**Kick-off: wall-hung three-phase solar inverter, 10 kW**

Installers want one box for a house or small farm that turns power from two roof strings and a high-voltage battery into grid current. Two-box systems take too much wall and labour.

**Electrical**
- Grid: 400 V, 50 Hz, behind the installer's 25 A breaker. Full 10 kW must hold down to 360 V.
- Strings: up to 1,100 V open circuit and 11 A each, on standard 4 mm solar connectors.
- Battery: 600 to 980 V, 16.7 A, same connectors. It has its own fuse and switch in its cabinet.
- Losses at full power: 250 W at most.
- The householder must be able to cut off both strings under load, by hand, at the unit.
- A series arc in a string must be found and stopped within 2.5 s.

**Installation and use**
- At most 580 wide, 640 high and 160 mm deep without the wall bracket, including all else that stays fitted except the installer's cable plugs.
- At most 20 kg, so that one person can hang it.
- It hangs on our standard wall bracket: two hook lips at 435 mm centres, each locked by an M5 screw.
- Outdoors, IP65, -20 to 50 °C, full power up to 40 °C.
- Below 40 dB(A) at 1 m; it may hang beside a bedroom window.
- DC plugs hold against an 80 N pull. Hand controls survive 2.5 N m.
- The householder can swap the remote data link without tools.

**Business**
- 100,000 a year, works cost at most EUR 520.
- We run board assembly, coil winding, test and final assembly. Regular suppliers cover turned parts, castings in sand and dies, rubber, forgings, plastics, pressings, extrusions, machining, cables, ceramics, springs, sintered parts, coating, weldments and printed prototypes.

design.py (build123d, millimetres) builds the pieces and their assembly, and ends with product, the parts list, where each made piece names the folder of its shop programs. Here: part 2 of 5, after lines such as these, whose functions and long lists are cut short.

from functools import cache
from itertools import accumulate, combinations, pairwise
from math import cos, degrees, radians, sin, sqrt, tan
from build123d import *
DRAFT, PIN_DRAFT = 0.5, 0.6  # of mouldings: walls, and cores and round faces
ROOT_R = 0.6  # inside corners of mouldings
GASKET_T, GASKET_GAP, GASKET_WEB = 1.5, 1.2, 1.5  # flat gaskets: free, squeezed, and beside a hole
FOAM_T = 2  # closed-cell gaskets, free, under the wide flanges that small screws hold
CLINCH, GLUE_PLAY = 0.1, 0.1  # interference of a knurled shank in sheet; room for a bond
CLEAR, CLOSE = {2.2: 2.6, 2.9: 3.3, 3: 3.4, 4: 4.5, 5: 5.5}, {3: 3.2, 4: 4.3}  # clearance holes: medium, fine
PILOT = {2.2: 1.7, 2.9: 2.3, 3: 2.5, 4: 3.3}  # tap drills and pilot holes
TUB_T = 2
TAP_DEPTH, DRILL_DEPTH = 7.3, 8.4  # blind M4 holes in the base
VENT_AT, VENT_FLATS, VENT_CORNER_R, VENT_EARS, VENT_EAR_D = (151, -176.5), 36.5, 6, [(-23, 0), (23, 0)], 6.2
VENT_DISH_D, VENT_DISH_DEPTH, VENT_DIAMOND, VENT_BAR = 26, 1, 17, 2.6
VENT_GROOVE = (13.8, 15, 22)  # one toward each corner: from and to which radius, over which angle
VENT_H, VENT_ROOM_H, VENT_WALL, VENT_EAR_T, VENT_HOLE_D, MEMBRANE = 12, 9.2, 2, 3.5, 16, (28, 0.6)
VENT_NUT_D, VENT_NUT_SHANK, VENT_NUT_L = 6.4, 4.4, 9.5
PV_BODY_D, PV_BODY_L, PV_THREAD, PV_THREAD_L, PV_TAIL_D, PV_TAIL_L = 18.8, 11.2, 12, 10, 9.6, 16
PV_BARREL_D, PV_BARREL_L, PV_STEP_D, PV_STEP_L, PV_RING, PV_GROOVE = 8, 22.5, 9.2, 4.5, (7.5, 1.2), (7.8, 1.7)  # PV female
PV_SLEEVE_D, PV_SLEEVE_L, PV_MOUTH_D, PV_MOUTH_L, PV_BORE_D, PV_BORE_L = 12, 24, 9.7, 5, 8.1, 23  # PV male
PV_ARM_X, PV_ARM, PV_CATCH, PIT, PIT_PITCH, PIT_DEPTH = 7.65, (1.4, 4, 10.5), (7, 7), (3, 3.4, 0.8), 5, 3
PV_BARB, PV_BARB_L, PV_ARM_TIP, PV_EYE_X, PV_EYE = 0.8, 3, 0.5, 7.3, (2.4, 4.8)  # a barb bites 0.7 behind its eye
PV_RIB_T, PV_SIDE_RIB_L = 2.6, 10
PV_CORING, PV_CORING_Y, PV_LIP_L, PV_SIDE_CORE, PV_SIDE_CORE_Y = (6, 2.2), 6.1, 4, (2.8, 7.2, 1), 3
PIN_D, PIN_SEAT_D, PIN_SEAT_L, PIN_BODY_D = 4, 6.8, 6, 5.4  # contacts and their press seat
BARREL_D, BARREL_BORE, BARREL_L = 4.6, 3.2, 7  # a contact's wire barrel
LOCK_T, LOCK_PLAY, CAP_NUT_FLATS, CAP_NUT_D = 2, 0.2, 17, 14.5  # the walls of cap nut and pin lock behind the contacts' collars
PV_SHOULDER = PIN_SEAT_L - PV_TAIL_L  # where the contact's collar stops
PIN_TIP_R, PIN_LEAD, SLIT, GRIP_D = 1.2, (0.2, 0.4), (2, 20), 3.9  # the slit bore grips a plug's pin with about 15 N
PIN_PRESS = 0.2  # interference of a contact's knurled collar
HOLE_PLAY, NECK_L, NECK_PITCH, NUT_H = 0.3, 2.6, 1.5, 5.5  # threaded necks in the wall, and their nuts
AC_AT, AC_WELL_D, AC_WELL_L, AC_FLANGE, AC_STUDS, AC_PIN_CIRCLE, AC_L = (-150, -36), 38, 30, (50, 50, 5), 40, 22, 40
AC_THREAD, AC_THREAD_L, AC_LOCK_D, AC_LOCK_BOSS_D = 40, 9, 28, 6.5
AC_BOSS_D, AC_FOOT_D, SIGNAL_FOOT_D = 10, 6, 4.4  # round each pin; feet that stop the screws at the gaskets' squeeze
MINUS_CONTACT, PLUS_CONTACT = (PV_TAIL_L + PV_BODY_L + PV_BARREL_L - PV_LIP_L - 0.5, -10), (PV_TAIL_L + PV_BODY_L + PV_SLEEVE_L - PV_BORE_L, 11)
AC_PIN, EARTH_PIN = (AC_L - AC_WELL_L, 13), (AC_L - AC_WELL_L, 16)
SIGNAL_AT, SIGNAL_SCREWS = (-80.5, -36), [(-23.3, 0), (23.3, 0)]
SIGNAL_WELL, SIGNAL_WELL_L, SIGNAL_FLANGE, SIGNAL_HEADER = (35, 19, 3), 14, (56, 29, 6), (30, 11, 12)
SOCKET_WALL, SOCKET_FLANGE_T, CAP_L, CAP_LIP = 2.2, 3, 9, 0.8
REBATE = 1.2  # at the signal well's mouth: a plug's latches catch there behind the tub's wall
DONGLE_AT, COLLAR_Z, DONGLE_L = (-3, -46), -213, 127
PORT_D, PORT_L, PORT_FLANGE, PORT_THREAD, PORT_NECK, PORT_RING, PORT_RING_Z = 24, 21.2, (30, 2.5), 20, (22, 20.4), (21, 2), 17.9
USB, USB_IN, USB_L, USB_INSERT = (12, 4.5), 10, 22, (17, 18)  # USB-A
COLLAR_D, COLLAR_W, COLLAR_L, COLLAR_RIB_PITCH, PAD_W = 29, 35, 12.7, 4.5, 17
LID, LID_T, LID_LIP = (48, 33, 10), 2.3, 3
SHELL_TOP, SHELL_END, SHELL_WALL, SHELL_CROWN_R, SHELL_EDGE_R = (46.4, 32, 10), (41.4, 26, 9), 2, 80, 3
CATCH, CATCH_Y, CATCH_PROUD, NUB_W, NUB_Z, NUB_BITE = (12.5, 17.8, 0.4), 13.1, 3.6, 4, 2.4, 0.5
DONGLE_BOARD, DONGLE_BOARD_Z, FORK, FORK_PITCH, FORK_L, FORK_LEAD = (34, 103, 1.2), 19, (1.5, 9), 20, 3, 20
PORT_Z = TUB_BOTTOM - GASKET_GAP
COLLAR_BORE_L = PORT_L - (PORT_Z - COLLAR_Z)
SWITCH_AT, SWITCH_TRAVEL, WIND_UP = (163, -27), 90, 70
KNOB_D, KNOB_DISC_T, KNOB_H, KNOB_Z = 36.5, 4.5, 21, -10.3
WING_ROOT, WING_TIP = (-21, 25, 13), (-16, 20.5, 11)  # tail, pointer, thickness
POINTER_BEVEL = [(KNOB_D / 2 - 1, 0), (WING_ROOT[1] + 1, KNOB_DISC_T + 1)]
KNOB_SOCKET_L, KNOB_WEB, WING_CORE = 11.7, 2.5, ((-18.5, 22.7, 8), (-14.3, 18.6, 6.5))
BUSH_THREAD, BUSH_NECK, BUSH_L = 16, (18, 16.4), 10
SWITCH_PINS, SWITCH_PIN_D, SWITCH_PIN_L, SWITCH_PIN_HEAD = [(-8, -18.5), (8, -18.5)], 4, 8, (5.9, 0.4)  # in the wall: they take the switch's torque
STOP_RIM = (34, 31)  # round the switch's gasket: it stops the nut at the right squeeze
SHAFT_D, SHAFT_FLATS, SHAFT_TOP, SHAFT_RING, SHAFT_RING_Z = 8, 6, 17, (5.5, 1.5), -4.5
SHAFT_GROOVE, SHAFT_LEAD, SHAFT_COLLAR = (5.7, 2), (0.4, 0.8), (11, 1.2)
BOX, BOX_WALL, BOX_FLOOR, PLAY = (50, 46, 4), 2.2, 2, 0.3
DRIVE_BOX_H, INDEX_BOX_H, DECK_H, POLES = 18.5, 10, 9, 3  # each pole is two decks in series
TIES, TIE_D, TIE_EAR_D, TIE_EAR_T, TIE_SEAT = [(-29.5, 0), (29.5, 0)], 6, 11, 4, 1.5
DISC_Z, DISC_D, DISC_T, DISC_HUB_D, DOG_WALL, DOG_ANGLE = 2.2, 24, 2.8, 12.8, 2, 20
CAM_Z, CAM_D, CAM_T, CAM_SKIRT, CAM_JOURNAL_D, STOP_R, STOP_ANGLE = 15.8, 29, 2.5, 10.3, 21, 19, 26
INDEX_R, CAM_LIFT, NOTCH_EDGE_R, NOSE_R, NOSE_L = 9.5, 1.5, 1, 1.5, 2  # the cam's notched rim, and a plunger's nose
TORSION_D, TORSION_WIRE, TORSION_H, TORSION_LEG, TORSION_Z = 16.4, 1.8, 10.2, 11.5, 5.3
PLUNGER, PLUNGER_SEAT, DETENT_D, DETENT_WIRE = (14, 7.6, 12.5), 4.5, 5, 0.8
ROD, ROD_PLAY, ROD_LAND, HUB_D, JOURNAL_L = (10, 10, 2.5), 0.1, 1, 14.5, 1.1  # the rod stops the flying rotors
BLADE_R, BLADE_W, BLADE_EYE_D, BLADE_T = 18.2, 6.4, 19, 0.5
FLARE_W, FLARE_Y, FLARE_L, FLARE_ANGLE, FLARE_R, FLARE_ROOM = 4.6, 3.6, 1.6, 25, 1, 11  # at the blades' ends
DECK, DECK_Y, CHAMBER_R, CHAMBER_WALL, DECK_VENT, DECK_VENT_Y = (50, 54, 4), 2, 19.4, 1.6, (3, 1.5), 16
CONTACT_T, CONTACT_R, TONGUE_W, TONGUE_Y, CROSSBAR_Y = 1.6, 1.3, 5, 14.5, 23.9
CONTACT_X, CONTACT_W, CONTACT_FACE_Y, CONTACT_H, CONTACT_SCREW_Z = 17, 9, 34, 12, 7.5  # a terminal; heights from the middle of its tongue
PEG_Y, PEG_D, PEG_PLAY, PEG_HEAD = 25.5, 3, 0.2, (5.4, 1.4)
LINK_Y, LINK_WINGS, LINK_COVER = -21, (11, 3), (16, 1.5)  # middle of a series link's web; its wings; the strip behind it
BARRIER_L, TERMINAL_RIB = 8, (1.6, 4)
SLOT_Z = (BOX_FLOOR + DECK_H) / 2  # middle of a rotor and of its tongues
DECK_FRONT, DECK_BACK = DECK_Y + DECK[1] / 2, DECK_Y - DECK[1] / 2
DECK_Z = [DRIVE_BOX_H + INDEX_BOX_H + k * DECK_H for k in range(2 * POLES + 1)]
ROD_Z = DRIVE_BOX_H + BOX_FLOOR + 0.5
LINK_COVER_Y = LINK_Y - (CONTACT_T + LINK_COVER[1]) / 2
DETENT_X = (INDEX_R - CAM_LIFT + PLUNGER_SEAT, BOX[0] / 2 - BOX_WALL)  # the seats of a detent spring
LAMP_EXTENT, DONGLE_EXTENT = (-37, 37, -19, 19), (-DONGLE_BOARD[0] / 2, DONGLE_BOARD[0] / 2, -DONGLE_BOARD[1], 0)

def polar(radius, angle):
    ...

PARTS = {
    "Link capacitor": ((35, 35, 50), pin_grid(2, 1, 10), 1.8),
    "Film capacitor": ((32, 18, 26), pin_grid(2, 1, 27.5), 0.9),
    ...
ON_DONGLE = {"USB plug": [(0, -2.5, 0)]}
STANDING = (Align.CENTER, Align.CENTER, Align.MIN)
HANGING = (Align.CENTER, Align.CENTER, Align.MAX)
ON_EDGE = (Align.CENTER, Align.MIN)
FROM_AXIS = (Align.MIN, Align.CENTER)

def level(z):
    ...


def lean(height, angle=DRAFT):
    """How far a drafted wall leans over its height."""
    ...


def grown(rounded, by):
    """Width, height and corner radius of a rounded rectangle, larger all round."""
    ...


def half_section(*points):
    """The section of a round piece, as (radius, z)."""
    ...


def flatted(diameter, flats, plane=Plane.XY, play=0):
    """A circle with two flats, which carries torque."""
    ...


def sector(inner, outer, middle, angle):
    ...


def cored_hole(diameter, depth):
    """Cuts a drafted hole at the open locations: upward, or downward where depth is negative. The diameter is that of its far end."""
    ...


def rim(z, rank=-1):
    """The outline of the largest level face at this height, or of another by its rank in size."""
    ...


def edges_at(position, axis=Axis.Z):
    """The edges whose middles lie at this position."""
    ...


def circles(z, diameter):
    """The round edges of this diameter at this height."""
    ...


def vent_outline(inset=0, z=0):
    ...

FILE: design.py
def make_vent_cap():
    with BuildPart() as cap:
        extrude(vent_outline(), amount=VENT_H, taper=2 * DRAFT)
        fillet(edges().group_by(Axis.Z)[-1], 1)
        with BuildSketch():
            SlotCenterToCenter(2 * VENT_EARS[1][0], VENT_EAR_D)
        extrude(amount=VENT_EAR_T, taper=2 * DRAFT)
        fillet([e for e in edges(Select.NEW) if 0.1 < e.center().Z < VENT_EAR_T - 0.1], ROOT_R)
        loft([vent_outline(VENT_WALL + lean(z, 2 * DRAFT), z) for z in (0, VENT_ROOM_H)], ruled=True, mode=Mode.SUBTRACT)
        fillet(rim(VENT_ROOM_H), ROOT_R)
        # Dished top with a square opening under a cross
        with Locations((0, 0, VENT_H)):
            Cone(VENT_DISH_D / 2 - 2 * VENT_DISH_DEPTH, VENT_DISH_D / 2, VENT_DISH_DEPTH, align=HANGING, mode=Mode.SUBTRACT)
        with BuildSketch(level(VENT_H)):
            RectangleRounded(VENT_DIAMOND, VENT_DIAMOND, 1, rotation=45)
        extrude(amount=-VENT_H, taper=2 * DRAFT, mode=Mode.SUBTRACT)
        with BuildSketch(level(VENT_ROOM_H)):
            Rectangle(VENT_DISH_D + 1, VENT_BAR)
            Rectangle(VENT_BAR, VENT_DISH_D + 1)
        extrude(amount=VENT_H - VENT_ROOM_H, taper=2 * DRAFT)
        with BuildSketch(level(VENT_H)):
            for angle in range(0, 360, 60):
                add(sector(*VENT_GROOVE[:2], angle, VENT_GROOVE[2]))
        extrude(amount=-VENT_DISH_DEPTH, taper=4 * DRAFT, mode=Mode.SUBTRACT)
        fillet([e for e in edges_at(VENT_H - VENT_DISH_DEPTH) if e.length > VENT_BAR and e.geom_type == GeomType.CIRCLE and e.radius > VENT_DISH_D / 2], ROOT_R / 2)
        with Locations(VENT_EARS):
            Hole(CLOSE[3] / 2, VENT_EAR_T)
    return cap.part


def make_vent_gasket():
    with BuildPart() as gasket:
        with BuildSketch():
            add(vent_outline())
            SlotCenterToCenter(2 * VENT_EARS[1][0], VENT_NUT_SHANK + 2 * GASKET_WEB)
            Circle(VENT_HOLE_D / 2 + 4, mode=Mode.SUBTRACT)
            with Locations(VENT_EARS):
                Circle(VENT_NUT_SHANK / 2, mode=Mode.SUBTRACT)
        extrude(amount=FOAM_T)
    return gasket.part


def make_vent_membrane():
    with BuildPart() as membrane:
        Cylinder(MEMBRANE[0] / 2, MEMBRANE[1], align=HANGING)
    return membrane.part


# Sockets: DC sockets and dongle port lie with z out of the case, from the face on the gasket

def grip_pits(side):
    with BuildPart() as pits:
        with BuildSketch(Plane((0, side * PV_BODY_D / 2, PV_BODY_L / 2), x_dir=(1, 0, 0), z_dir=(0, -side, 0))):
            with GridLocations(PIT_PITCH, PIT_PITCH, 2, 2):
                RectangleRounded(*PIT)
        extrude(amount=PIT_DEPTH, taper=2 * DRAFT)
        fillet(edges_at(side * (PV_BODY_D / 2 - PIT_DEPTH), Axis.Y), ROOT_R)
    return pits.part


def pv_body():
    """What both kinds of DC socket share: body, M12 neck, tail and the seat of the contact."""
    with BuildPart() as body:
        revolve(half_section((PIN_SEAT_D / 2, -PV_TAIL_L), (PV_TAIL_D / 2, -PV_TAIL_L), (PV_TAIL_D / 2, -PV_THREAD_L - 1), (PV_THREAD / 2, -PV_THREAD_L),
                             (PV_THREAD / 2, 0), (PV_BODY_D / 2, 0), (PV_BODY_D / 2, PV_BODY_L - 0.5), (PV_BODY_D / 2 - 0.5, PV_BODY_L),
                             (0, PV_BODY_L), (0, PV_SHOULDER), (PIN_SEAT_D / 2, PV_SHOULDER)), Axis.Z)
        # Cored from the side toward the cover
        with BuildSketch(Plane.XZ.offset(PV_BODY_D / 2)):
            with Locations((0, PV_BODY_L / 2)):
                with GridLocations(PV_THREAD, 0, 2, 1):
                    RectangleRounded(*PV_SIDE_CORE)
        extrude(amount=-PV_BODY_D / 2 - PV_SIDE_CORE_Y, taper=2 * DRAFT, mode=Mode.SUBTRACT)
        fillet(edges_at(PV_SIDE_CORE_Y, Axis.Y), ROOT_R)
        fillet(circles(0, PV_THREAD), ROOT_R / 2)
        add(grip_pits(-1), mode=Mode.SUBTRACT)
    return body.part


def make_minus_socket():
    """PV female, 4 mm solar connector, panel kind: it takes the male plug of a minus lead."""
    tip, step = PV_BODY_L + PV_BARREL_L, PV_BODY_L + PV_STEP_L
    groove = (PV_BODY_L + (PV_STEP_L - PV_GROOVE[1]) / 2, PV_BODY_L + (PV_STEP_L + PV_GROOVE[1]) / 2)
    with BuildPart() as socket:
        add(pv_body())
        revolve(half_section((0, PV_BODY_L), (PV_STEP_D / 2, PV_BODY_L), (PV_STEP_D / 2, groove[0]), (PV_GROOVE[0] / 2, groove[0]),
                             (PV_GROOVE[0] / 2, groove[1]), (PV_STEP_D / 2, groove[1]), (PV_STEP_D / 2, step), (PV_BARREL_D / 2, step),
                             (PV_BARREL_D / 2, tip - 0.6), (PV_BARREL_D / 2 - 0.4, tip), (PIN_D / 2 + 0.6, tip), (PIN_D / 2 + 0.2, tip - 0.6),
                             (PIN_D / 2 + 0.2, tip - PV_LIP_L), (0, tip - PV_LIP_L)), Axis.Z)
        fillet([e for z in groove for e in circles(z, PV_GROOVE[0])] + circles(PV_BODY_L, PV_STEP_D) + circles(step, PV_BARREL_D), ROOT_R / 3)
        with Locations((0, 0, PV_SHOULDER)):
            cored_hole(PIN_BODY_D + HOLE_PLAY, tip - PV_LIP_L - PV_SHOULDER)
        # Two latch arms
        thick, wide, long = PV_ARM
        barb = long - PV_BARB_L
        with BuildSketch(Plane.XZ):
            with Locations((PV_ARM_X - thick / 2, PV_BODY_L)):
                Polygon((0, 0), (thick, 0), (thick, barb), (thick + PV_BARB, barb), (2 * PV_ARM_TIP, long), (PV_ARM_TIP, long), (0, barb), align=None)
            mirror(about=Plane.YZ)
        extrude(amount=wide / 2, both=True)
        fillet(edges_at(PV_BODY_L).filter_by(Axis.Y), ROOT_R / 2)
        # Its plain side is cored from the end
        with BuildSketch(level(PV_BODY_L)):
            with Locations((0, PV_CORING_Y)):
                SlotOverall(*PV_CORING)
        extrude(amount=SOCKET_WALL - PV_BODY_L, taper=2 * DRAFT, mode=Mode.SUBTRACT)
        fillet(rim(SOCKET_WALL), ROOT_R)
    return socket.part


def make_plus_socket():
    """PV male, 4 mm solar connector, panel kind: it takes the female plug of a plus lead."""
    tip = PV_BODY_L + PV_SLEEVE_L
    with BuildPart() as socket:
        add(pv_body())
        with BuildSketch(level(PV_BODY_L)):
            Circle(PV_SLEEVE_D / 2)
            RectangleRounded(PV_RIB_T, PV_SLEEVE_D + 4, 0.8)
            fillet([v for v in vertices() if abs(v.Y) > 1 and Vector(v).length < PV_SLEEVE_D / 2 + 0.01], ROOT_R)
        extrude(amount=PV_SLEEVE_L)
        fillet(edges_at(PV_BODY_L) - rim(PV_BODY_L), ROOT_R)
        with BuildSketch(level(PV_BODY_L)):
            RectangleRounded(PV_BODY_D - 1.2, PV_RIB_T, 0.8)
        extrude(amount=PV_SIDE_RIB_L)
        # Eyes for the plug's latch arms: their barbs spring out behind them, in open windows where a tool frees them
        with BuildSketch(level(tip)):
            RectangleRounded(PV_BODY_D, PV_CATCH[0], 1)
        extrude(amount=-PV_CATCH[1])
        with BuildSketch(level(tip)):
            with GridLocations(2 * PV_EYE_X, 0, 2, 1):
                RectangleRounded(*PV_EYE, ROOT_R)
        extrude(amount=-PV_CATCH[1], taper=PIN_DRAFT, mode=Mode.SUBTRACT)
        # Mouth and bore keep the standard's sizes, without draft
        with Locations((0, 0, tip)):
            Cylinder(PV_MOUTH_D / 2, PV_MOUTH_L, align=HANGING, mode=Mode.SUBTRACT)
            Cylinder(PV_BORE_D / 2, PV_BORE_L, align=HANGING, mode=Mode.SUBTRACT)
        fillet(circles(tip - PV_BORE_L, PV_BORE_D) + circles(tip - PV_MOUTH_L, PV_MOUTH_D), ROOT_R / 2)
        with Locations((0, 0, PV_SHOULDER)):
            cored_hole(PIN_BODY_D + 0.1, tip - PV_BORE_L - PV_SHOULDER)
        add(grip_pits(1), mode=Mode.SUBTRACT)
    return socket.part


PIN_COLLAR_R = (PIN_SEAT_D + PIN_PRESS) / 2
CONTACT_BACK = [(0, 0), (BARREL_BORE / 2, 0), (BARREL_BORE / 2, -BARREL_L), (BARREL_D / 2, -BARREL_L), (BARREL_D / 2, 0), (PIN_COLLAR_R, 0),
                (PIN_COLLAR_R, PIN_SEAT_L - PIN_LEAD[1]), (PIN_COLLAR_R - PIN_LEAD[0], PIN_SEAT_L), (PIN_BODY_D / 2, PIN_SEAT_L)]


def contact(body_l, pin_l):
    """A contact from the back of its knurled collar at z = 0: wire barrel, collar, body, and a pin, or a slit bore where pin_l is negative."""
    with BuildPart() as part:
        revolve(half_section(*CONTACT_BACK, (PIN_BODY_D / 2, body_l), (0, body_l)), Axis.Z)
        with Locations((0, 0, body_l)):
            if pin_l > 0:
                Cylinder(PIN_D / 2, pin_l, align=STANDING)
                fillet(edges().group_by(Axis.Z)[-1], PIN_TIP_R)
            else:
                Hole(GRIP_D / 2, -pin_l)
                Box(PIN_SEAT_D, *SLIT, align=HANGING, mode=Mode.SUBTRACT)
    return part.part


def make_plus_contact():
    return contact(*PLUS_CONTACT)


def make_minus_contact():
    return contact(*MINUS_CONTACT)


def make_ac_pin():
    return contact(*AC_PIN)


def make_earth_pin():
    """Longer than the others: it makes first and breaks last."""
    return contact(*EARTH_PIN)


def panel_nut(thread, flats, collar=0):
    with BuildPart() as nut:
        with BuildSketch():
            RegularPolygon(flats / 2, 6, major_radius=False)
            fillet(vertices(), 1)
        extrude(amount=NUT_H, taper=DRAFT)
        if collar:
            Cylinder(collar / 2, 2, align=STANDING)
        Hole(thread / 2, NUT_H)
    return nut.part


CAP_NUT_THREAD_L, CAP_NUT_ROOM = (length - GASKET_GAP - TUB_T for length in (PV_THREAD_L + NECK_PITCH, PV_TAIL_L + LOCK_PLAY))


def make_socket_nut():
    """A cap nut: its end stands behind the contact's collar, and takes the push of a plug."""
    with BuildPart() as nut:
        with BuildSketch():
            RegularPolygon(CAP_NUT_FLATS / 2, 6, major_radius=False)
            fillet(vertices(), 1)
        extrude(amount=CAP_NUT_THREAD_L + LOCK_T, taper=DRAFT)
        with BuildSketch():
            Circle(CAP_NUT_D / 2)
        extrude(amount=CAP_NUT_ROOM + LOCK_T, taper=PIN_DRAFT)
        fillet(edges_at(CAP_NUT_THREAD_L + LOCK_T) - rim(CAP_NUT_THREAD_L + LOCK_T), ROOT_R)
        cored_hole(PV_TAIL_D + HOLE_PLAY, CAP_NUT_ROOM)
        fillet(rim(CAP_NUT_ROOM), ROOT_R / 2)
        Hole(PV_THREAD / 2, CAP_NUT_THREAD_L)
        Hole((BARREL_D + HOLE_PLAY) / 2, CAP_NUT_ROOM + LOCK_T)
    return nut.part


def make_port_nut():
    return panel_nut(PORT_THREAD, 27)


def make_switch_nut():
    return panel_nut(BUSH_THREAD, 19.5, 22.6)


def ring_gasket(outside, bore):
    with BuildPart() as gasket:
        Cylinder(outside / 2, GASKET_T, align=STANDING)
        Hole(bore / 2, GASKET_T)
    return gasket.part


def make_socket_gasket():
    return ring_gasket(PV_BODY_D, PV_THREAD)


def make_port_gasket():
    return ring_gasket(PORT_FLANGE[0], PORT_NECK[0])


def make_switch_gasket():
    return ring_gasket(BUSH_NECK[0] + 10, BUSH_NECK[0])


# The recessed AC and signal sockets lie with z into the case
AC_PINS = [polar(AC_PIN_CIRCLE / 2, angle) for angle in (126, 54, 342, 198, 270)]  # L1, L2, L3, N, PE


def make_ac_socket():
    floor = AC_WELL_L + SOCKET_FLANGE_T
    with BuildPart() as socket:
        with BuildSketch():
            RectangleRounded(*AC_FLANGE)
        extrude(amount=SOCKET_FLANGE_T)
        with BuildSketch():
            Circle(AC_THREAD / 2 + SOCKET_WALL)
        extrude(amount=floor, taper=DRAFT)
        fillet(circles(SOCKET_FLANGE_T, AC_THREAD + 2 * (SOCKET_WALL - lean(SOCKET_FLANGE_T))), 2 * ROOT_R)
        with BuildSketch(level(floor)):
            with Locations(AC_PINS):
                Circle(AC_BOSS_D / 2)
            Circle(AC_LOCK_BOSS_D / 2)
        extrude(amount=AC_L - floor, taper=2 * DRAFT)
        fillet(circles(floor, AC_BOSS_D) + circles(floor, AC_LOCK_BOSS_D), ROOT_R)
        with Locations((0, 0, AC_L)):
            cored_hole(PILOT[2.9], AC_WELL_L + LOCK_T - AC_L)
        with BuildSketch():
            Circle(AC_WELL_D / 2)
        extrude(amount=AC_WELL_L, taper=DRAFT, mode=Mode.SUBTRACT)
        fillet(rim(AC_WELL_L), 2 * ROOT_R)
        Hole(AC_THREAD / 2, AC_THREAD_L)
        # Key beside the earth pin: a plug runs 4 on it before it reaches that pin, and 7 before the others
        with BuildSketch(level(AC_WELL_L)):
            with Locations((0, -AC_WELL_D / 2 + 0.5)):
                Rectangle(3, 3)
        extrude(amount=AC_THREAD_L + 1 - AC_WELL_L, taper=DRAFT)
        with Locations([(x, y, AC_L) for x, y in AC_PINS]):
            Hole(PIN_SEAT_D / 2, PIN_SEAT_L)
        fillet(circles(AC_L - PIN_SEAT_L, PIN_SEAT_D), ROOT_R / 2)
        with Locations([(x, y, AC_WELL_L) for x, y in AC_PINS]):
            cored_hole(PIN_BODY_D + 0.1, AC_L - AC_WELL_L - PIN_SEAT_L)
        with GridLocations(AC_STUDS, AC_STUDS, 2, 2):
            Cylinder(AC_FOOT_D / 2, GASKET_GAP, align=HANGING)
            Hole(CLEAR[3] / 2, SOCKET_FLANGE_T)
    return socket.part


def make_pin_lock():
    """Screwed to the socket's back between the leads, it stands behind the pins' collars and takes the push of the plug."""
    with BuildPart() as lock:
        with BuildSketch():
            Circle(AC_LOCK_D / 2)
            for pin in AC_PINS:
                SlotCenterPoint(Vector(pin) * 1.5, pin, BARREL_D + HOLE_PLAY, mode=Mode.SUBTRACT)
            fillet([v for v in vertices() if Vector(v).length > AC_LOCK_D / 2 - 0.01], ROOT_R)
        extrude(amount=LOCK_T)
        Hole(CLEAR[2.9] / 2, LOCK_T)
    return lock.part


def make_ac_gasket():
    with BuildPart() as gasket:
        with BuildSketch():
            RectangleRounded(*AC_FLANGE)
            Circle(AC_THREAD / 2 + HOLE_PLAY, mode=Mode.SUBTRACT)
            with GridLocations(AC_STUDS, AC_STUDS, 2, 2):
                Circle((AC_FOOT_D + HOLE_PLAY) / 2, mode=Mode.SUBTRACT)
        extrude(amount=FOAM_T)
    return gasket.part


def make_ac_cap():
    """Seals the well until the installer plugs in."""
    skirt = AC_THREAD / 2 + 0.25
    with BuildPart() as cap:
        revolve(half_section((0, -CAP_LIP), (skirt + 2, -CAP_LIP), (skirt + 2, 0), (skirt, 0), (skirt, AC_THREAD_L - 2), (skirt - 0.8, AC_THREAD_L - 0.5),
                             (skirt - 2, AC_THREAD_L - 0.5), (skirt - 2, 2 - CAP_LIP), (0, 2 - CAP_LIP)), Axis.Z)
    return cap.part


def make_signal_socket():
    floor = SIGNAL_WELL_L + SOCKET_FLANGE_T
    with BuildPart() as socket:
        with BuildSketch():
            RectangleRounded(*SIGNAL_FLANGE)
        extrude(amount=SOCKET_FLANGE_T)
        with BuildSketch():
            RectangleRounded(*grown(SIGNAL_WELL, SOCKET_WALL))
        extrude(amount=floor, taper=DRAFT)
        fillet(edges_at(SOCKET_FLANGE_T) - rim(SOCKET_FLANGE_T), ROOT_R)
        with BuildSketch():
            with Locations(SIGNAL_SCREWS):
                Circle(2.4)
        extrude(amount=CAP_L, taper=DRAFT)
        with BuildSketch():
            RectangleRounded(*SIGNAL_WELL)
        extrude(amount=SIGNAL_WELL_L, taper=DRAFT, mode=Mode.SUBTRACT)
        fillet(rim(SIGNAL_WELL_L), 2 * ROOT_R)
        with BuildSketch():
            RectangleRounded(*grown(SIGNAL_WELL, REBATE))
        extrude(amount=REBATE, mode=Mode.SUBTRACT)
        fillet(rim(REBATE), ROOT_R)
        Box(*SIGNAL_HEADER[:2], floor, align=STANDING, mode=Mode.SUBTRACT)
        with Locations(SIGNAL_SCREWS):
            Cylinder(SIGNAL_FOOT_D / 2, GASKET_GAP, align=HANGING)
            with Locations((0, 0, -GASKET_GAP)):
                cored_hole(PILOT[2.2], CAP_L - HOLE_PLAY)
    return socket.part


def make_signal_insert():
    """Sixteen poles at 3.5, potted at the back round its leads."""
    long, wide, high = SIGNAL_HEADER
    with BuildPart() as insert:
        Box(long - GLUE_PLAY, wide - GLUE_PLAY, high, align=HANGING)
        Box(long + 3, wide + 3, 2, align=HANGING)
        with Locations((0, 0, -high)):
            Box(long - 2, wide - 2, high - 5, align=STANDING, mode=Mode.SUBTRACT)
        with GridLocations(3.5, 3.5, 8, 2):
            Box(0.8, 0.8, high - 1, align=HANGING)
    return insert.part


def make_signal_gasket():
    with BuildPart() as gasket:
        with BuildSketch():
            RectangleRounded(*SIGNAL_FLANGE)
            RectangleRounded(*grown(SIGNAL_WELL, REBATE), mode=Mode.SUBTRACT)
            with Locations(SIGNAL_SCREWS):
                Circle((SIGNAL_FOOT_D + HOLE_PLAY) / 2, mode=Mode.SUBTRACT)
        extrude(amount=FOAM_T)
    return gasket.part


def make_signal_cap():
    with BuildPart() as cap:
        for by, z, height, mode in ((2, 0, -CAP_LIP, Mode.ADD), (0.25, 0, CAP_L, Mode.ADD), (-1.75, 2 - CAP_LIP, CAP_L, Mode.SUBTRACT)):
            with BuildSketch(level(z)):
                RectangleRounded(*grown(SIGNAL_WELL, by))
            extrude(amount=height, mode=mode)
        chamfer(faces().sort_by(Axis.Z)[-1].outer_wire().edges(), 0.8)
    return cap.part


def make_dongle_port():
    groove = (PORT_RING_Z - 0.7 * PORT_RING[1], PORT_RING_Z + 0.7 * PORT_RING[1])
    seat, end, cone = PORT_L - USB_INSERT[1], -PV_THREAD_L, lean((PORT_FLANGE[0] - PORT_D) / 2, 2 * DRAFT)
    with BuildPart() as port:
        revolve(half_section((0, end), (PORT_THREAD / 2 - 1, end), (PORT_THREAD / 2, end + 1), (PORT_THREAD / 2, 0), (PORT_D / 2, 0), (PORT_FLANGE[0] / 2, cone),
                             (PORT_FLANGE[0] / 2, PORT_FLANGE[1] - cone), (PORT_D / 2, PORT_FLANGE[1]), (PORT_D / 2, groove[0]), (PORT_RING[0] / 2, groove[0]),
                             (PORT_RING[0] / 2, groove[1]), (PORT_D / 2, groove[1]), (PORT_D / 2, PORT_L - 0.6), (PORT_D / 2 - 0.6, PORT_L), (0, PORT_L)), Axis.Z)
        fillet(circles(PORT_FLANGE[1], PORT_D), 2 * ROOT_R)
        fillet([e for z in groove for e in circles(z, PORT_RING[0])], ROOT_R)
        extrude(flatted(*PORT_NECK), amount=-NECK_L)
        fillet(edges_at(0) - rim(0), ROOT_R / 2)
        revolve(half_section((0, end), (USB_INSERT[0] / 2 - 0.8, end), (USB_INSERT[0] / 2 - 1, seat), (USB_INSERT[0] / 2, seat),
                             (USB_INSERT[0] / 2 + lean(USB_INSERT[1]), PORT_L), (0, PORT_L)), Axis.Z, mode=Mode.SUBTRACT)
        fillet(circles(seat, USB_INSERT[0]), ROOT_R)
        # The nub keys the dongle and takes its catch; both its flanks are ramps
        with BuildSketch(Plane.YZ):
            with Locations((CATCH_Y + NUB_BITE, PORT_Z - COLLAR_Z + NUB_Z)):
                Polygon((0, -0.4), (0, 0.2), (-2, 2.8), (-2, -2.4), align=None)
        extrude(amount=NUB_W / 2, both=True)
    return port.part


def make_usb_socket():
    """USB-A, moulded into a round body with its lead."""
    with BuildPart() as socket:
        radius = (USB_INSERT[0] - GLUE_PLAY) / 2
        Cone(radius, radius + lean(USB_INSERT[1]), USB_INSERT[1], align=HANGING)
        chamfer(edges().group_by(Axis.Z)[0], ROOT_R)
        Box(USB[0] + 0.5, USB[1] + 0.6, USB_IN + 0.3, align=HANGING, mode=Mode.SUBTRACT)
        with Locations((0, -1, -1)):
            Box(USB[0] - 1, 1.8, USB_IN, align=HANGING)
    return socket.part


# Dongle: its pieces lie with z downward from the mouth of the collar

def board_ribs(z):
    with BuildSketch(level(z)) as ribs:
        with Locations((0, USB[1] / 2 + DONGLE_BOARD[2] / 2)):
            with GridLocations(FORK_PITCH, 0, 2, 1):
                Rectangle(*FORK)
    return ribs.sketch


def make_dongle_collar():
    back = COLLAR_L + LID_T
    lip = grown(SHELL_TOP, -SHELL_WALL - 0.15)
    with BuildPart() as collar:
        with BuildSketch(level(COLLAR_L)):
            RectangleRounded(*LID)
        extrude(amount=LID_T)
        with BuildSketch(level(back)):
            RectangleRounded(*lip)
            RectangleRounded(*grown(lip, -SHELL_WALL), mode=Mode.SUBTRACT)
        extrude(amount=LID_LIP)
        fillet(edges_at(back) - rim(back, 0), ROOT_R / 2)
        # Two ribs hold the board back when the dongle is pulled
        extrude(board_ribs(back), amount=DONGLE_BOARD_Z - HOLE_PLAY - back, taper=2 * DRAFT)
        # Collar with its grip ribs, and the pad over the catch
        with BuildSketch(level(COLLAR_L)):
            Circle(COLLAR_D / 2)
            with GridLocations(0, COLLAR_RIB_PITCH, 1, 3):
                RectangleRounded(COLLAR_W, 2, 0.6)
            fillet([v for v in vertices() if Vector(v).length < COLLAR_D / 2 + 0.01], ROOT_R)
        extrude(amount=-COLLAR_L, taper=2 * DRAFT)
        fillet(edges_at(COLLAR_L) - rim(COLLAR_L), ROOT_R / 2)
        with BuildSketch(level(COLLAR_L)):
            RectangleRounded(PAD_W, LID[1] / 2, 1.5, align=ON_EDGE)
        extrude(amount=-COLLAR_L, taper=DRAFT)
        revolve(half_section((0, 0), (PORT_D / 2 + 0.7, 0), (PORT_D / 2 + 0.15, 1.5), (PORT_D / 2 + 0.05, COLLAR_BORE_L), (0, COLLAR_BORE_L)), Axis.Z, mode=Mode.SUBTRACT)
        fillet(rim(COLLAR_BORE_L), ROOT_R)
        with BuildSketch():
            with Locations((0, CATCH_Y - 0.15)):
                RectangleRounded(CATCH[0] + 0.8, 1.9, 0.4, align=ON_EDGE)
        extrude(amount=COLLAR_BORE_L, taper=DRAFT, mode=Mode.SUBTRACT)
        with BuildSketch():
            Rectangle(NUB_W + 0.5, CATCH_Y + 1, align=ON_EDGE)
        extrude(amount=NUB_Z + 3, taper=DRAFT, mode=Mode.SUBTRACT)
        with BuildSketch(level(back)):
            Rectangle(USB[0] + HOLE_PLAY, USB[1] + HOLE_PLAY)
        extrude(amount=COLLAR_BORE_L - back, taper=2 * DRAFT, mode=Mode.SUBTRACT)
        add(CATCH_IN_COLLAR * make_dongle_catch(), mode=Mode.SUBTRACT)
    return collar.part


CATCH_IN_COLLAR = Pos(0, CATCH_Y + CATCH[2], 0) * Rot(90, 0, 0)


def make_dongle_catch():
    """A leaf, moulded in at its root, whose window snaps over the port's nub."""
    with BuildPart() as catch:
        with BuildSketch():
            with Locations((0, -CATCH_PROUD)):
                RectangleRounded(*CATCH[:2], 1, align=ON_EDGE)
            with Locations((0, NUB_Z + 0.2)):
                RectangleRounded(NUB_W + 1, 2.2, 0.3, mode=Mode.SUBTRACT)
            with Locations((0, CATCH[1] - CATCH_PROUD - 1.8)):
                with GridLocations(6, 0, 2, 1):
                    Circle(0.6, mode=Mode.SUBTRACT)
        extrude(amount=CATCH[2])
    return catch.part


@cache
def shell_form(under):
    """The solid bounded by the dongle shell's outside (under = 0) or inside (under = SHELL_WALL)."""
    with BuildPart() as form:
        for z, section in ((COLLAR_L + LID_T, SHELL_TOP), (DONGLE_L + 1, SHELL_END)):
            with BuildSketch(level(z)):
                RectangleRounded(*grown(section, -under))
        loft(ruled=True)
        with BuildSketch(Plane.XZ):
            with Locations((0, DONGLE_L - SHELL_CROWN_R)):
                Circle(SHELL_CROWN_R - under)
        extrude(amount=LID[1], both=True, mode=Mode.INTERSECT)
        fillet(faces().sort_by(Axis.Z)[-1].edges(), SHELL_EDGE_R - under)
    return form.part


DONGLE_LAMP_Z, DONGLE_LAMP_D = 30, 3
DONGLE_LAMP_Y = -(SHELL_TOP[1] + (SHELL_END[1] - SHELL_TOP[1]) * (DONGLE_LAMP_Z - COLLAR_L - LID_T) / (DONGLE_L + 1 - COLLAR_L - LID_T)) / 2

def make_dongle_shell():
    board_end = DONGLE_BOARD_Z + DONGLE_BOARD[1]
    with BuildPart() as shell:
        add(shell_form(0))
        add(shell_form(SHELL_WALL), mode=Mode.SUBTRACT)
        chamfer(edges_at(COLLAR_L + LID_T) - rim(COLLAR_L + LID_T), ROOT_R / 2)
        # Two forked ribs take the end of the board
        extrude(board_ribs(DONGLE_L - SHELL_WALL), amount=board_end - FORK_L - DONGLE_L + SHELL_WALL, taper=DRAFT)
        with BuildSketch(level(board_end - FORK_L)):
            with Locations((0, USB[1] / 2 + DONGLE_BOARD[2] / 2)):
                Rectangle(DONGLE_BOARD[0], DONGLE_BOARD[2] + 0.1 + 2 * lean(FORK_L, FORK_LEAD))
        extrude(amount=FORK_L, taper=FORK_LEAD, mode=Mode.SUBTRACT)
        # Arrow on the catch's side, pointing away from it
        with BuildSketch(Plane.XZ.offset(-SHELL_TOP[1] / 2)):
            with Locations((0, COLLAR_L + LID_T + 2)):
                RegularPolygon(2.2, 3, rotation=90)
        extrude(amount=0.3, mode=Mode.SUBTRACT)
        with Locations(Pos(0, DONGLE_LAMP_Y, DONGLE_LAMP_Z) * Rot(90, 0, 0)):
            Hole(DONGLE_LAMP_D / 2, 2 * SHELL_WALL)
    return shell.part


def make_light_pipe():
    with BuildPart() as pipe:
        Cylinder((DONGLE_LAMP_D - GLUE_PLAY) / 2, 15, align=STANDING)
        chamfer(edges().group_by(Axis.Z)[-1], 0.3)
    return pipe.part


def make_usb_plug():
    with BuildPart() as plug:
        Box(*USB, USB_L, align=STANDING)
        with Locations((0, -1)):
            Box(USB[0] - 0.6, 1.95, USB_IN, align=STANDING, mode=Mode.SUBTRACT)
        # Four contacts and two legs of the shell go through the board
        _, pins, size = PARTS["USB plug"]
        with BuildSketch(Plane.XZ.offset(-USB[1] / 2)):
            with Locations([(x, DONGLE_BOARD_Z - ON_DONGLE["USB plug"][0][1] - (COLLAR_BORE_L - USB_IN)) for x, _ in pins]):
                Circle(size / 2)
        extrude(amount=-2 * DONGLE_BOARD[2])
    return plug.part


def make_dongle_board():
    return board(DONGLE_EXTENT, pin_holes(ON_DONGLE), DONGLE_BOARD[2])


# DC switch, drawn in the position "on". Open, a pole has four gaps of 14.5 in series

def make_knob():
    pit = KNOB_H - KNOB_SOCKET_L - KNOB_WEB
    with BuildPart() as knob:
        for z, (tail, pointer, thick) in ((1, WING_ROOT), (KNOB_H, WING_TIP)):
            with BuildSketch(level(z)):
                with Locations(((tail + pointer) / 2, 0)):
                    RectangleRounded(pointer - tail, thick, 4)
        loft(ruled=True)
        fillet(edges().group_by(Axis.Z)[-1], 1.2)
        with BuildSketch(Plane.XZ):
            Polygon(*POINTER_BEVEL, (POINTER_BEVEL[1][0], 0), align=None)
        extrude(amount=WING_ROOT[2], both=True, mode=Mode.SUBTRACT)
        revolve(half_section((0, 0), (KNOB_D / 2, 0), (KNOB_D / 2, 1), (KNOB_D / 2 - 0.1, KNOB_DISC_T - 1.5), (KNOB_D / 2 - 6, KNOB_DISC_T - 0.5), (0, KNOB_DISC_T)), Axis.Z)
        fillet([e for e in edges(Select.NEW) if e.center().Z > 1.1], ROOT_R)
        # Cored wings, socket for the shaft and screw pit
        for side in (0, 1):
            for z, wing in ((0, WING_CORE[0]), (KNOB_H - KNOB_WEB, WING_CORE[1])):
                hub = (2 * side - 1) * (SHAFT_D / 2 + KNOB_WEB + lean(z, 2 * DRAFT))
                with BuildSketch(level(z)):
                    with Locations(((hub + wing[side]) / 2, 0)):
                        RectangleRounded(abs(wing[side] - hub), wing[2], 2)
            loft(ruled=True, mode=Mode.SUBTRACT)
        fillet(rim(KNOB_H - KNOB_WEB, 0) + rim(KNOB_H - KNOB_WEB, 1), 2 * ROOT_R)
        extrude(flatted(SHAFT_D, SHAFT_FLATS, play=2 * lean(KNOB_SOCKET_L, PIN_DRAFT)), amount=KNOB_SOCKET_L, taper=PIN_DRAFT, mode=Mode.SUBTRACT)
        with Locations((0, 0, KNOB_H)):
            cored_hole(6.4, -pit)
            Hole(CLEAR[3] / 2, KNOB_H)
    return knob.part


SHAFT_END = KNOB_Z - KNOB_SOCKET_L


def make_switch_shaft():
    """Its collar takes a pull on the knob to the floor of the drive box."""
    collar, seat = SHAFT_COLLAR[0] / 2, DISC_Z + SHAFT_COLLAR[1]
    radius, root, (lead_r, lead_l) = SHAFT_D / 2, SHAFT_GROOVE[0] / 2, SHAFT_LEAD
    low, high = SHAFT_RING_Z - SHAFT_GROOVE[1] / 2, SHAFT_RING_Z + SHAFT_GROOVE[1] / 2
    with BuildPart() as shaft:
        revolve(half_section((0, SHAFT_END), (radius - lead_r, SHAFT_END), (radius, SHAFT_END + lead_l), (radius, low), (root, low), (root, high),
                             (radius, high), (radius, DISC_Z), (collar, DISC_Z), (collar, seat), (radius, seat),
                             (radius, SHAFT_TOP - lead_l), (radius - lead_r, SHAFT_TOP), (0, SHAFT_TOP)), Axis.Z)
        # Flats for the knob and the drive disc
        for shoulder, end in ((KNOB_Z, SHAFT_END), (seat, SHAFT_TOP)):
            with BuildSketch(level(shoulder)):
                with GridLocations(0, SHAFT_FLATS + SHAFT_D, 1, 2):
                    Rectangle(SHAFT_D, SHAFT_D)
            extrude(amount=end - shoulder, mode=Mode.SUBTRACT)
        with Locations((0, 0, SHAFT_END)):
            Hole(3 / 2, TAP_DEPTH)
            Hole(PILOT[3] / 2, DRILL_DEPTH)
    return shaft.part


def switch_box(height, bore, outline=BOX, middle=0):
    """A tray of the stack, with an ear at each side for the ties."""
    with BuildPart() as box:
        with BuildSketch():
            with Locations((0, middle)):
                RectangleRounded(*outline)
            SlotCenterToCenter(2 * TIES[1][0], TIE_EAR_D)
            fillet([v for v in vertices() if abs(v.X) < TIES[1][0] - 1 and abs(v.Y) < TIE_EAR_D], 2 * ROOT_R)
        extrude(amount=height, taper=DRAFT)
        with BuildSketch(level(height)):
            with Locations((0, middle)):
                RectangleRounded(*grown(outline, -BOX_WALL))
        extrude(amount=BOX_FLOOR - height, taper=DRAFT, mode=Mode.SUBTRACT)
        # The ears are cored out up to the wall; the ties bear on their round ends
        with BuildSketch(level(height)):
            SlotCenterToCenter(2 * TIES[1][0], TIE_D + 0.1 + 2 * lean(height))
            RectangleRounded(*BOX, mode=Mode.SUBTRACT)
            fillet(vertices().filter_by_position(Axis.X, -BOX[0] / 2, BOX[0] / 2), 2 * ROOT_R)
        extrude(amount=-height, taper=DRAFT, mode=Mode.SUBTRACT)
        Hole((bore + PLAY) / 2, height)
    return box.part


def make_drive_box():
    with BuildPart() as box:
        with BuildSketch(level(DRIVE_BOX_H)):
            RectangleRounded(*BOX)
        extrude(amount=-DRIVE_BOX_H, taper=DRAFT)
        with BuildSketch(level(DRIVE_BOX_H)):
            SlotCenterToCenter(2 * TIES[1][0], TIE_EAR_D)
        extrude(amount=-TIE_EAR_T, taper=DRAFT)
        fillet([e for e in edges(Select.NEW) if e.center().Z < DRIVE_BOX_H - 0.1], ROOT_R)
        with BuildSketch(level(DRIVE_BOX_H)):
            RectangleRounded(*grown(BOX, -BOX_WALL))
            # The two stops of the cam's lug, each braced against the wall
            for side in (1, -1):
                with Locations(Rot(0, 0, 90 + side * (SWITCH_TRAVEL + STOP_ANGLE) / 2) * Pos(CAM_D / 2 + 1, side * BOX_WALL / 2)):
                    Rectangle(STOP_R, BOX_WALL, align=FROM_AXIS, mode=Mode.SUBTRACT)
                    Rectangle(BOX_WALL, STOP_R, align=(Align.MIN, Align.MIN if side > 0 else Align.MAX), mode=Mode.SUBTRACT)
            fillet([v for v in vertices() if abs(v.Y) < BOX[1] / 2 - BOX[2] - 1], ROOT_R + 0.2)
        extrude(amount=BOX_FLOOR - DRIVE_BOX_H, taper=DRAFT, mode=Mode.SUBTRACT)
        fillet(edges_at(BOX_FLOOR), ROOT_R)
        # Two blind sockets for the wall's pins
        socket = SWITCH_PIN_L - TUB_T - GASKET_GAP + 2 * PLAY
        with BuildSketch():
            with Locations(SWITCH_PINS):
                Circle(SWITCH_PIN_D / 2 + BOX_WALL)
        extrude(amount=socket + BOX_FLOOR, taper=PIN_DRAFT)
        # Bush M16 x 1.5 with a flatted neck, and the rim that bears on the wall
        extrude(flatted(*BUSH_NECK), amount=-NECK_L)
        fillet(edges_at(0) - rim(0), ROOT_R / 2)
        with BuildSketch():
            Circle(STOP_RIM[0] / 2)
            Circle(STOP_RIM[1] / 2, mode=Mode.SUBTRACT)
        extrude(amount=-GASKET_GAP)
        with Locations(SWITCH_PINS):
            cored_hole(SWITCH_PIN_D + PLAY, socket)
        Cylinder(BUSH_THREAD / 2, BUSH_L, align=HANGING)
        chamfer(edges().group_by(Axis.Z)[0], 1)
        with Locations((0, 0, BOX_FLOOR)):
            cored_hole(SHAFT_D + 0.08, -BOX_FLOOR - BUSH_L)
            Cone(SHAFT_D / 2, SHAFT_D / 2 + 0.6, 1.3, align=HANGING, mode=Mode.SUBTRACT)
        with Locations([(x, y, DRIVE_BOX_H) for x, y in TIES]):
            CounterBoreHole(CLEAR[2.9] / 2, TIE_D / 2 + 0.05, TIE_SEAT, TIE_EAR_T)
    return box.part


def spring_window():
    """The opening in a wall whose two edges bear on the legs of the torsion spring."""
    with BuildSketch() as window:
        Rectangle(CAM_D, TORSION_D + TORSION_WIRE, align=FROM_AXIS)
    return window.sketch


def make_drive_disc():
    high = CAM_Z - DISC_Z - PLAY
    with BuildPart() as disc:
        # The dog forces the cam round once the spring is wound
        with BuildSketch():
            Circle(DISC_D / 2)
            add(sector(DISC_D / 2 - 1, CAM_D / 2, 180, DOG_ANGLE + 2 * degrees(lean(CAM_Z - DISC_Z, PIN_DRAFT) / (CAM_D / 2))))
        extrude(amount=high, taper=PIN_DRAFT)
        with BuildSketch(level(high)):
            Circle(DISC_D / 2 - DOG_WALL)
            add(spring_window())
        extrude(amount=DISC_T - high, taper=PIN_DRAFT, mode=Mode.SUBTRACT)
        with BuildSketch():
            Circle(DISC_HUB_D / 2)
        extrude(amount=high + CAM_T, taper=PIN_DRAFT)
        fillet(circles(DISC_T, DISC_HUB_D - 2 * lean(DISC_T, PIN_DRAFT)) + circles(DISC_T, DISC_D - 2 * (DOG_WALL + lean(high - DISC_T, PIN_DRAFT))), ROOT_R)
        # It slides onto the shaft's flats and sits on its collar
        extrude(flatted(SHAFT_D, SHAFT_FLATS, play=2 * lean(SHAFT_TOP - DISC_Z, PIN_DRAFT)), amount=high + CAM_T, taper=PIN_DRAFT, mode=Mode.SUBTRACT)
        Hole((SHAFT_COLLAR[0] + PLAY) / 2, SHAFT_COLLAR[1])
    return disc.part


def make_index_cam():
    foot, shoulder = DRIVE_BOX_H + BOX_FLOOR - 0.1 - CAM_Z, DECK_Z[0] - PLAY - CAM_Z
    top = shoulder + JOURNAL_L
    socket = top + CAM_Z - ROD_Z
    with BuildPart() as cam:
        with BuildSketch():
            Circle(CAM_D / 2)
            Circle(CAM_D / 2 - DOG_WALL, mode=Mode.SUBTRACT)
            add(spring_window(), mode=Mode.SUBTRACT)
            add(sector(1, CAM_D, 180, DOG_ANGLE + 2 * WIND_UP), mode=Mode.SUBTRACT)
        extrude(amount=-CAM_SKIRT, taper=PIN_DRAFT)
        # Plate with the lug that meets the stops
        with BuildSketch():
            Circle(CAM_D / 2)
            add(sector(CAM_D / 2 - 1, STOP_R, 90 + SWITCH_TRAVEL / 2, STOP_ANGLE))
            fillet([v for v in vertices() if v.X < 0 and Vector(v).length < STOP_R - 1], ROOT_R)
        extrude(amount=CAM_T)
        fillet(circles(0, CAM_D - 2 * DOG_WALL), ROOT_R)
        Cylinder(CAM_JOURNAL_D / 2, foot, align=STANDING)
        # Notches hold the rotor until the spring is wound; on the round rim between them it flies free
        with BuildSketch(level(foot)):
            Circle(INDEX_R)
            with PolarLocations(INDEX_R - CAM_LIFT + NOSE_R * (1 + sqrt(2)), 4):
                Rectangle(4 * NOSE_R, 4 * NOSE_R, rotation=45, mode=Mode.SUBTRACT)
            fillet(vertices(), NOTCH_EDGE_R)
        notched = extrude(amount=shoulder - foot, mode=Mode.PRIVATE).solid()
        add(notched.draft(notched.faces().filter_by(Plane.XY, reverse=True), level(foot), PIN_DRAFT))
        with Locations((0, 0, shoulder)):
            Cylinder(HUB_D / 2, JOURNAL_L, align=STANDING)
        fillet(circles(CAM_T, CAM_JOURNAL_D) + circles(shoulder, HUB_D), ROOT_R / 2)
        Hole((DISC_HUB_D + PLAY) / 2 - lean(CAM_Z - DISC_Z, PIN_DRAFT), CAM_T)
        with BuildSketch(level(top)):
            RectangleRounded(*grown(ROD, lean(socket, PIN_DRAFT)))
        extrude(amount=-socket, taper=PIN_DRAFT, mode=Mode.SUBTRACT)
    return cam.part


def make_torsion_spring():
    with BuildPart() as spring:
        Cylinder((TORSION_D + TORSION_WIRE) / 2 + 0.05, TORSION_H, align=STANDING)
        Hole((TORSION_D - TORSION_WIRE) / 2 - 0.05, TORSION_H)
        with BuildSketch(Plane.YZ):
            with Locations(TORSION_LEGS):
                Circle(TORSION_WIRE / 2)
        extrude(amount=TORSION_LEG)
    return spring.part


TORSION_LEGS = [(TORSION_D / 2, TORSION_WIRE / 2 + 0.05), (-TORSION_D / 2, TORSION_H - TORSION_WIRE / 2 - 0.05)]


def make_index_box():
    with BuildPart() as box:
        add(switch_box(INDEX_BOX_H, CAM_JOURNAL_D))
        fillet(rim(BOX_FLOOR), ROOT_R)
        # Guides of the two plungers
        with BuildSketch(level(BOX_FLOOR)):
            with GridLocations(BOX[0] / 2 + CAM_JOURNAL_D / 2 - 2, PLUNGER[0] + PLAY + BOX_FLOOR, 2, 2):
                Rectangle((BOX[0] - CAM_JOURNAL_D) / 2, BOX_FLOOR)
        extrude(amount=INDEX_BOX_H - BOX_FLOOR, taper=DRAFT)
    return box.part


def make_plunger():
    """A round nose, and a fork round its spring. The oil in its pores keeps the cam sliding."""
    wide, thick, long = PLUNGER
    with BuildPart() as plunger:
        with BuildSketch(Plane.XZ):
            with Locations((0, NOSE_L)):
                RectangleRounded(wide, long - NOSE_L, ROOT_R, align=ON_EDGE)
            with Locations((0, PLUNGER_SEAT / 2)):
                SlotOverall(PLUNGER_SEAT, 2 * NOSE_R, rotation=90)
            fillet([v for v in vertices() if abs(v.X) < 2 * NOSE_R and abs(v.Y - NOSE_L) < 0.01], PLAY)
            with Locations((0, PLUNGER_SEAT)):
                RectangleRounded(DETENT_D + 2 * PLAY, long, PLAY, align=ON_EDGE, mode=Mode.SUBTRACT)
        extrude(amount=thick / 2, both=True)
    return plunger.part


def make_detent_spring():
    with BuildPart() as spring:
        Cylinder(DETENT_D / 2, DETENT_X[1] - DETENT_X[0], align=STANDING)
        Hole(DETENT_D / 2 - DETENT_WIRE, BOX[0])
    return spring.part


TONGUE_BED = SLOT_Z - CONTACT_T / 2


def contact_plan(side, front):
    """A fixed contact from above: its tongue, a crossbar to that side, and an arm up to y = front."""
    with BuildSketch() as plan:
        with Locations((0, TONGUE_Y)):
            Rectangle(TONGUE_W, CROSSBAR_Y - TONGUE_Y, align=ON_EDGE)
        with Locations((side * CONTACT_X / 2, CROSSBAR_Y)):
            Rectangle(CONTACT_X + TONGUE_W, TONGUE_W)
        with Locations((side * CONTACT_X, CROSSBAR_Y - TONGUE_W / 2)):
            Rectangle(CONTACT_W, front - CROSSBAR_Y + TONGUE_W / 2, align=ON_EDGE)
        fillet(vertices().filter_by_position(Axis.Y, 0, DECK_FRONT), CONTACT_T / 2)
    return plan.sketch


def wing_room():
    with BuildPart() as room:
        with Locations((0, LINK_Y)):
            Box(LINK_WINGS[0] + PLAY, CONTACT_T + PLAY / 2, LINK_WINGS[1], align=STANDING)
    return room.part


def contact_tray(side):
    """A deck whose terminal lies to that side: the lower one of a pole to the left, the upper one to the right."""
    web = LINK_Y + CONTACT_T / 2
    with BuildPart() as box:
        add(switch_box(DECK_H, HUB_D, DECK, DECK_Y))
        # The arc chamber's wall, the block that holds the series link, and a rib to each side of both terminals
        with BuildSketch(level(BOX_FLOOR)):
            Circle(CHAMBER_R + CHAMBER_WALL)
            with Locations((0, DECK_BACK + BOX_WALL / 2)):
                Rectangle(LINK_COVER[0] + 2 * CHAMBER_WALL, CHAMBER_R, align=ON_EDGE)
            Circle(CHAMBER_R, mode=Mode.SUBTRACT)
        extrude(amount=DECK_H - BOX_FLOOR, taper=PIN_DRAFT)
        with BuildSketch():
            with Locations([(x, DECK_FRONT - BOX_WALL / 2) for x in (-CONTACT_X, CONTACT_X)]):
                with GridLocations(CONTACT_W + 2 * PLAY + TERMINAL_RIB[0], 0, 2, 1):
                    RectangleRounded(TERMINAL_RIB[0], TERMINAL_RIB[1] + BOX_WALL / 2, ROOT_R, align=ON_EDGE)
        extrude(amount=DECK_H, taper=PIN_DRAFT)
        if side < 0:
            # The floor runs on as a barrier between the poles' terminals
            with BuildSketch():
                with Locations((0, CHAMBER_R)):
                    RectangleRounded(DECK[0] - 1, CONTACT_FACE_Y + BARRIER_L - CHAMBER_R, DECK[2], align=ON_EDGE)
            extrude(amount=BOX_FLOOR)
        # Slots for both tongues and the terminal's arm, and its peg
        with BuildSketch(level(DECK_H)):
            with GridLocations(0, 2 * (CHAMBER_R + CHAMBER_WALL), 1, 2):
                Rectangle(TONGUE_W + PLAY, TONGUE_W)
            with Locations((side * CONTACT_X, DECK_FRONT)):
                Rectangle(CONTACT_W + PLAY, CONTACT_W)
        extrude(amount=TONGUE_BED - DECK_H, taper=PIN_DRAFT, mode=Mode.SUBTRACT)
        with Locations((side * CONTACT_X, PEG_Y)):
            Cylinder(PEG_D / 2 + 0.7, TONGUE_BED, align=STANDING)
            Cylinder(PEG_D / 2, TONGUE_BED + CONTACT_T, align=STANDING)
        # The link goes in through the back wall; the strip that covers it slides down behind. The lower deck's floor stays whole, and parts the poles
        with BuildSketch(level(DECK_H)):
            with Locations((0, LINK_COVER_Y)):
                Rectangle(LINK_COVER[0] + 2 * PLAY, LINK_COVER[1] + PLAY)
            with Locations((0, DECK_BACK)):
                Rectangle(LINK_WINGS[0] + 2 * PLAY, 2 * (LINK_COVER_Y - DECK_BACK))
                Rectangle(TONGUE_W + 2 * PLAY, 2 * (web + lean(DECK_H, PIN_DRAFT) - DECK_BACK))
        extrude(amount=-DECK_H if side > 0 else BOX_FLOOR - DECK_H, taper=PIN_DRAFT, mode=Mode.SUBTRACT)
        if side > 0:
            add(wing_room(), mode=Mode.SUBTRACT)
            with Locations((0, LINK_Y, TONGUE_BED)):
                Box(TONGUE_W + PLAY / 2, TONGUE_W, CONTACT_R, align=HANGING, mode=Mode.SUBTRACT)
        # Each arc blows out through the chamber's wall into a corner, and from there through the side
        with BuildSketch(level(DECK_H)):
            with PolarLocations(CHAMBER_R, 2, start_angle=45):
                Rectangle(4 * CHAMBER_WALL, DECK_VENT[0])
        extrude(amount=TONGUE_BED - DECK_H, taper=PIN_DRAFT, mode=Mode.SUBTRACT)
        with Locations([(end * DECK[0] / 2, end * DECK_VENT_Y, DECK_H) for end in (-1, 1)]):
            Box(3 * BOX_WALL, *DECK_VENT, align=HANGING, mode=Mode.SUBTRACT)
    return box.part


def contact_box(side):
    """Its peg is staked hot over the fixed contact."""
    with BuildPart() as box:
        add(contact_tray(side))
        with Locations((side * CONTACT_X, PEG_Y, TONGUE_BED + CONTACT_T)):
            Cylinder(PEG_HEAD[0] / 2, PEG_HEAD[1], align=STANDING)
    return box.part


def make_contact_box():
    return contact_box(-1)


def make_upper_contact_box():
    return contact_box(1)


def make_link_cover():
    """Shuts the room of one pole's link."""
    with BuildPart() as strip:
        Box(*LINK_COVER, 2 * DECK_H - BOX_FLOOR - PLAY, align=STANDING)
    return strip.part


def make_end_plate():
    with BuildPart() as plate:
        with BuildSketch():
            with Locations((0, DECK_Y)):
                RectangleRounded(*DECK)
            SlotCenterToCenter(2 * TIES[1][0], TIE_EAR_D)
        extrude(amount=BOX_FLOOR)
        with BuildSketch():
            Circle(HUB_D / 2 + BOX_WALL)
        extrude(amount=2 * BOX_FLOOR, taper=DRAFT)
        Hole((HUB_D + PLAY) / 2, BOX_FLOOR)
        with Locations(TIES):
            Hole(CLEAR[2.9] / 2, BOX_FLOOR)
    return plate.part


def make_switch_tie():
    with BuildPart() as tie:
        Cylinder(TIE_D / 2, DECK_Z[-1] - DRIVE_BOX_H + TIE_SEAT, align=STANDING)
        Hole(PILOT[2.9] / 2, DECK_Z[-1])
    return tie.part


def make_switch_rod():
    with BuildPart() as rod:
        with BuildSketch():
            RectangleRounded(*ROD)
        extrude(amount=DECK_Z[-1] + BOX_FLOOR - PLAY - ROD_Z)
    return rod.part


def blade_middle(play=0, reach=BLADE_R - FLARE_W):
    """A blade's eye and arms, or with play the room for them. A land of plastic keeps the eye off the rod."""
    with BuildSketch() as middle:
        Rectangle(2 * reach, BLADE_W + 2 * play)
        Circle(BLADE_EYE_D / 2 + play)
        fillet([v for v in vertices() if abs(v.X) < BLADE_EYE_D / 2 and abs(abs(v.Y) - BLADE_W / 2 - play) < 0.01], 2)
        RectangleRounded(*grown(ROD, ROD_LAND - play), mode=Mode.SUBTRACT)
    return middle.sketch
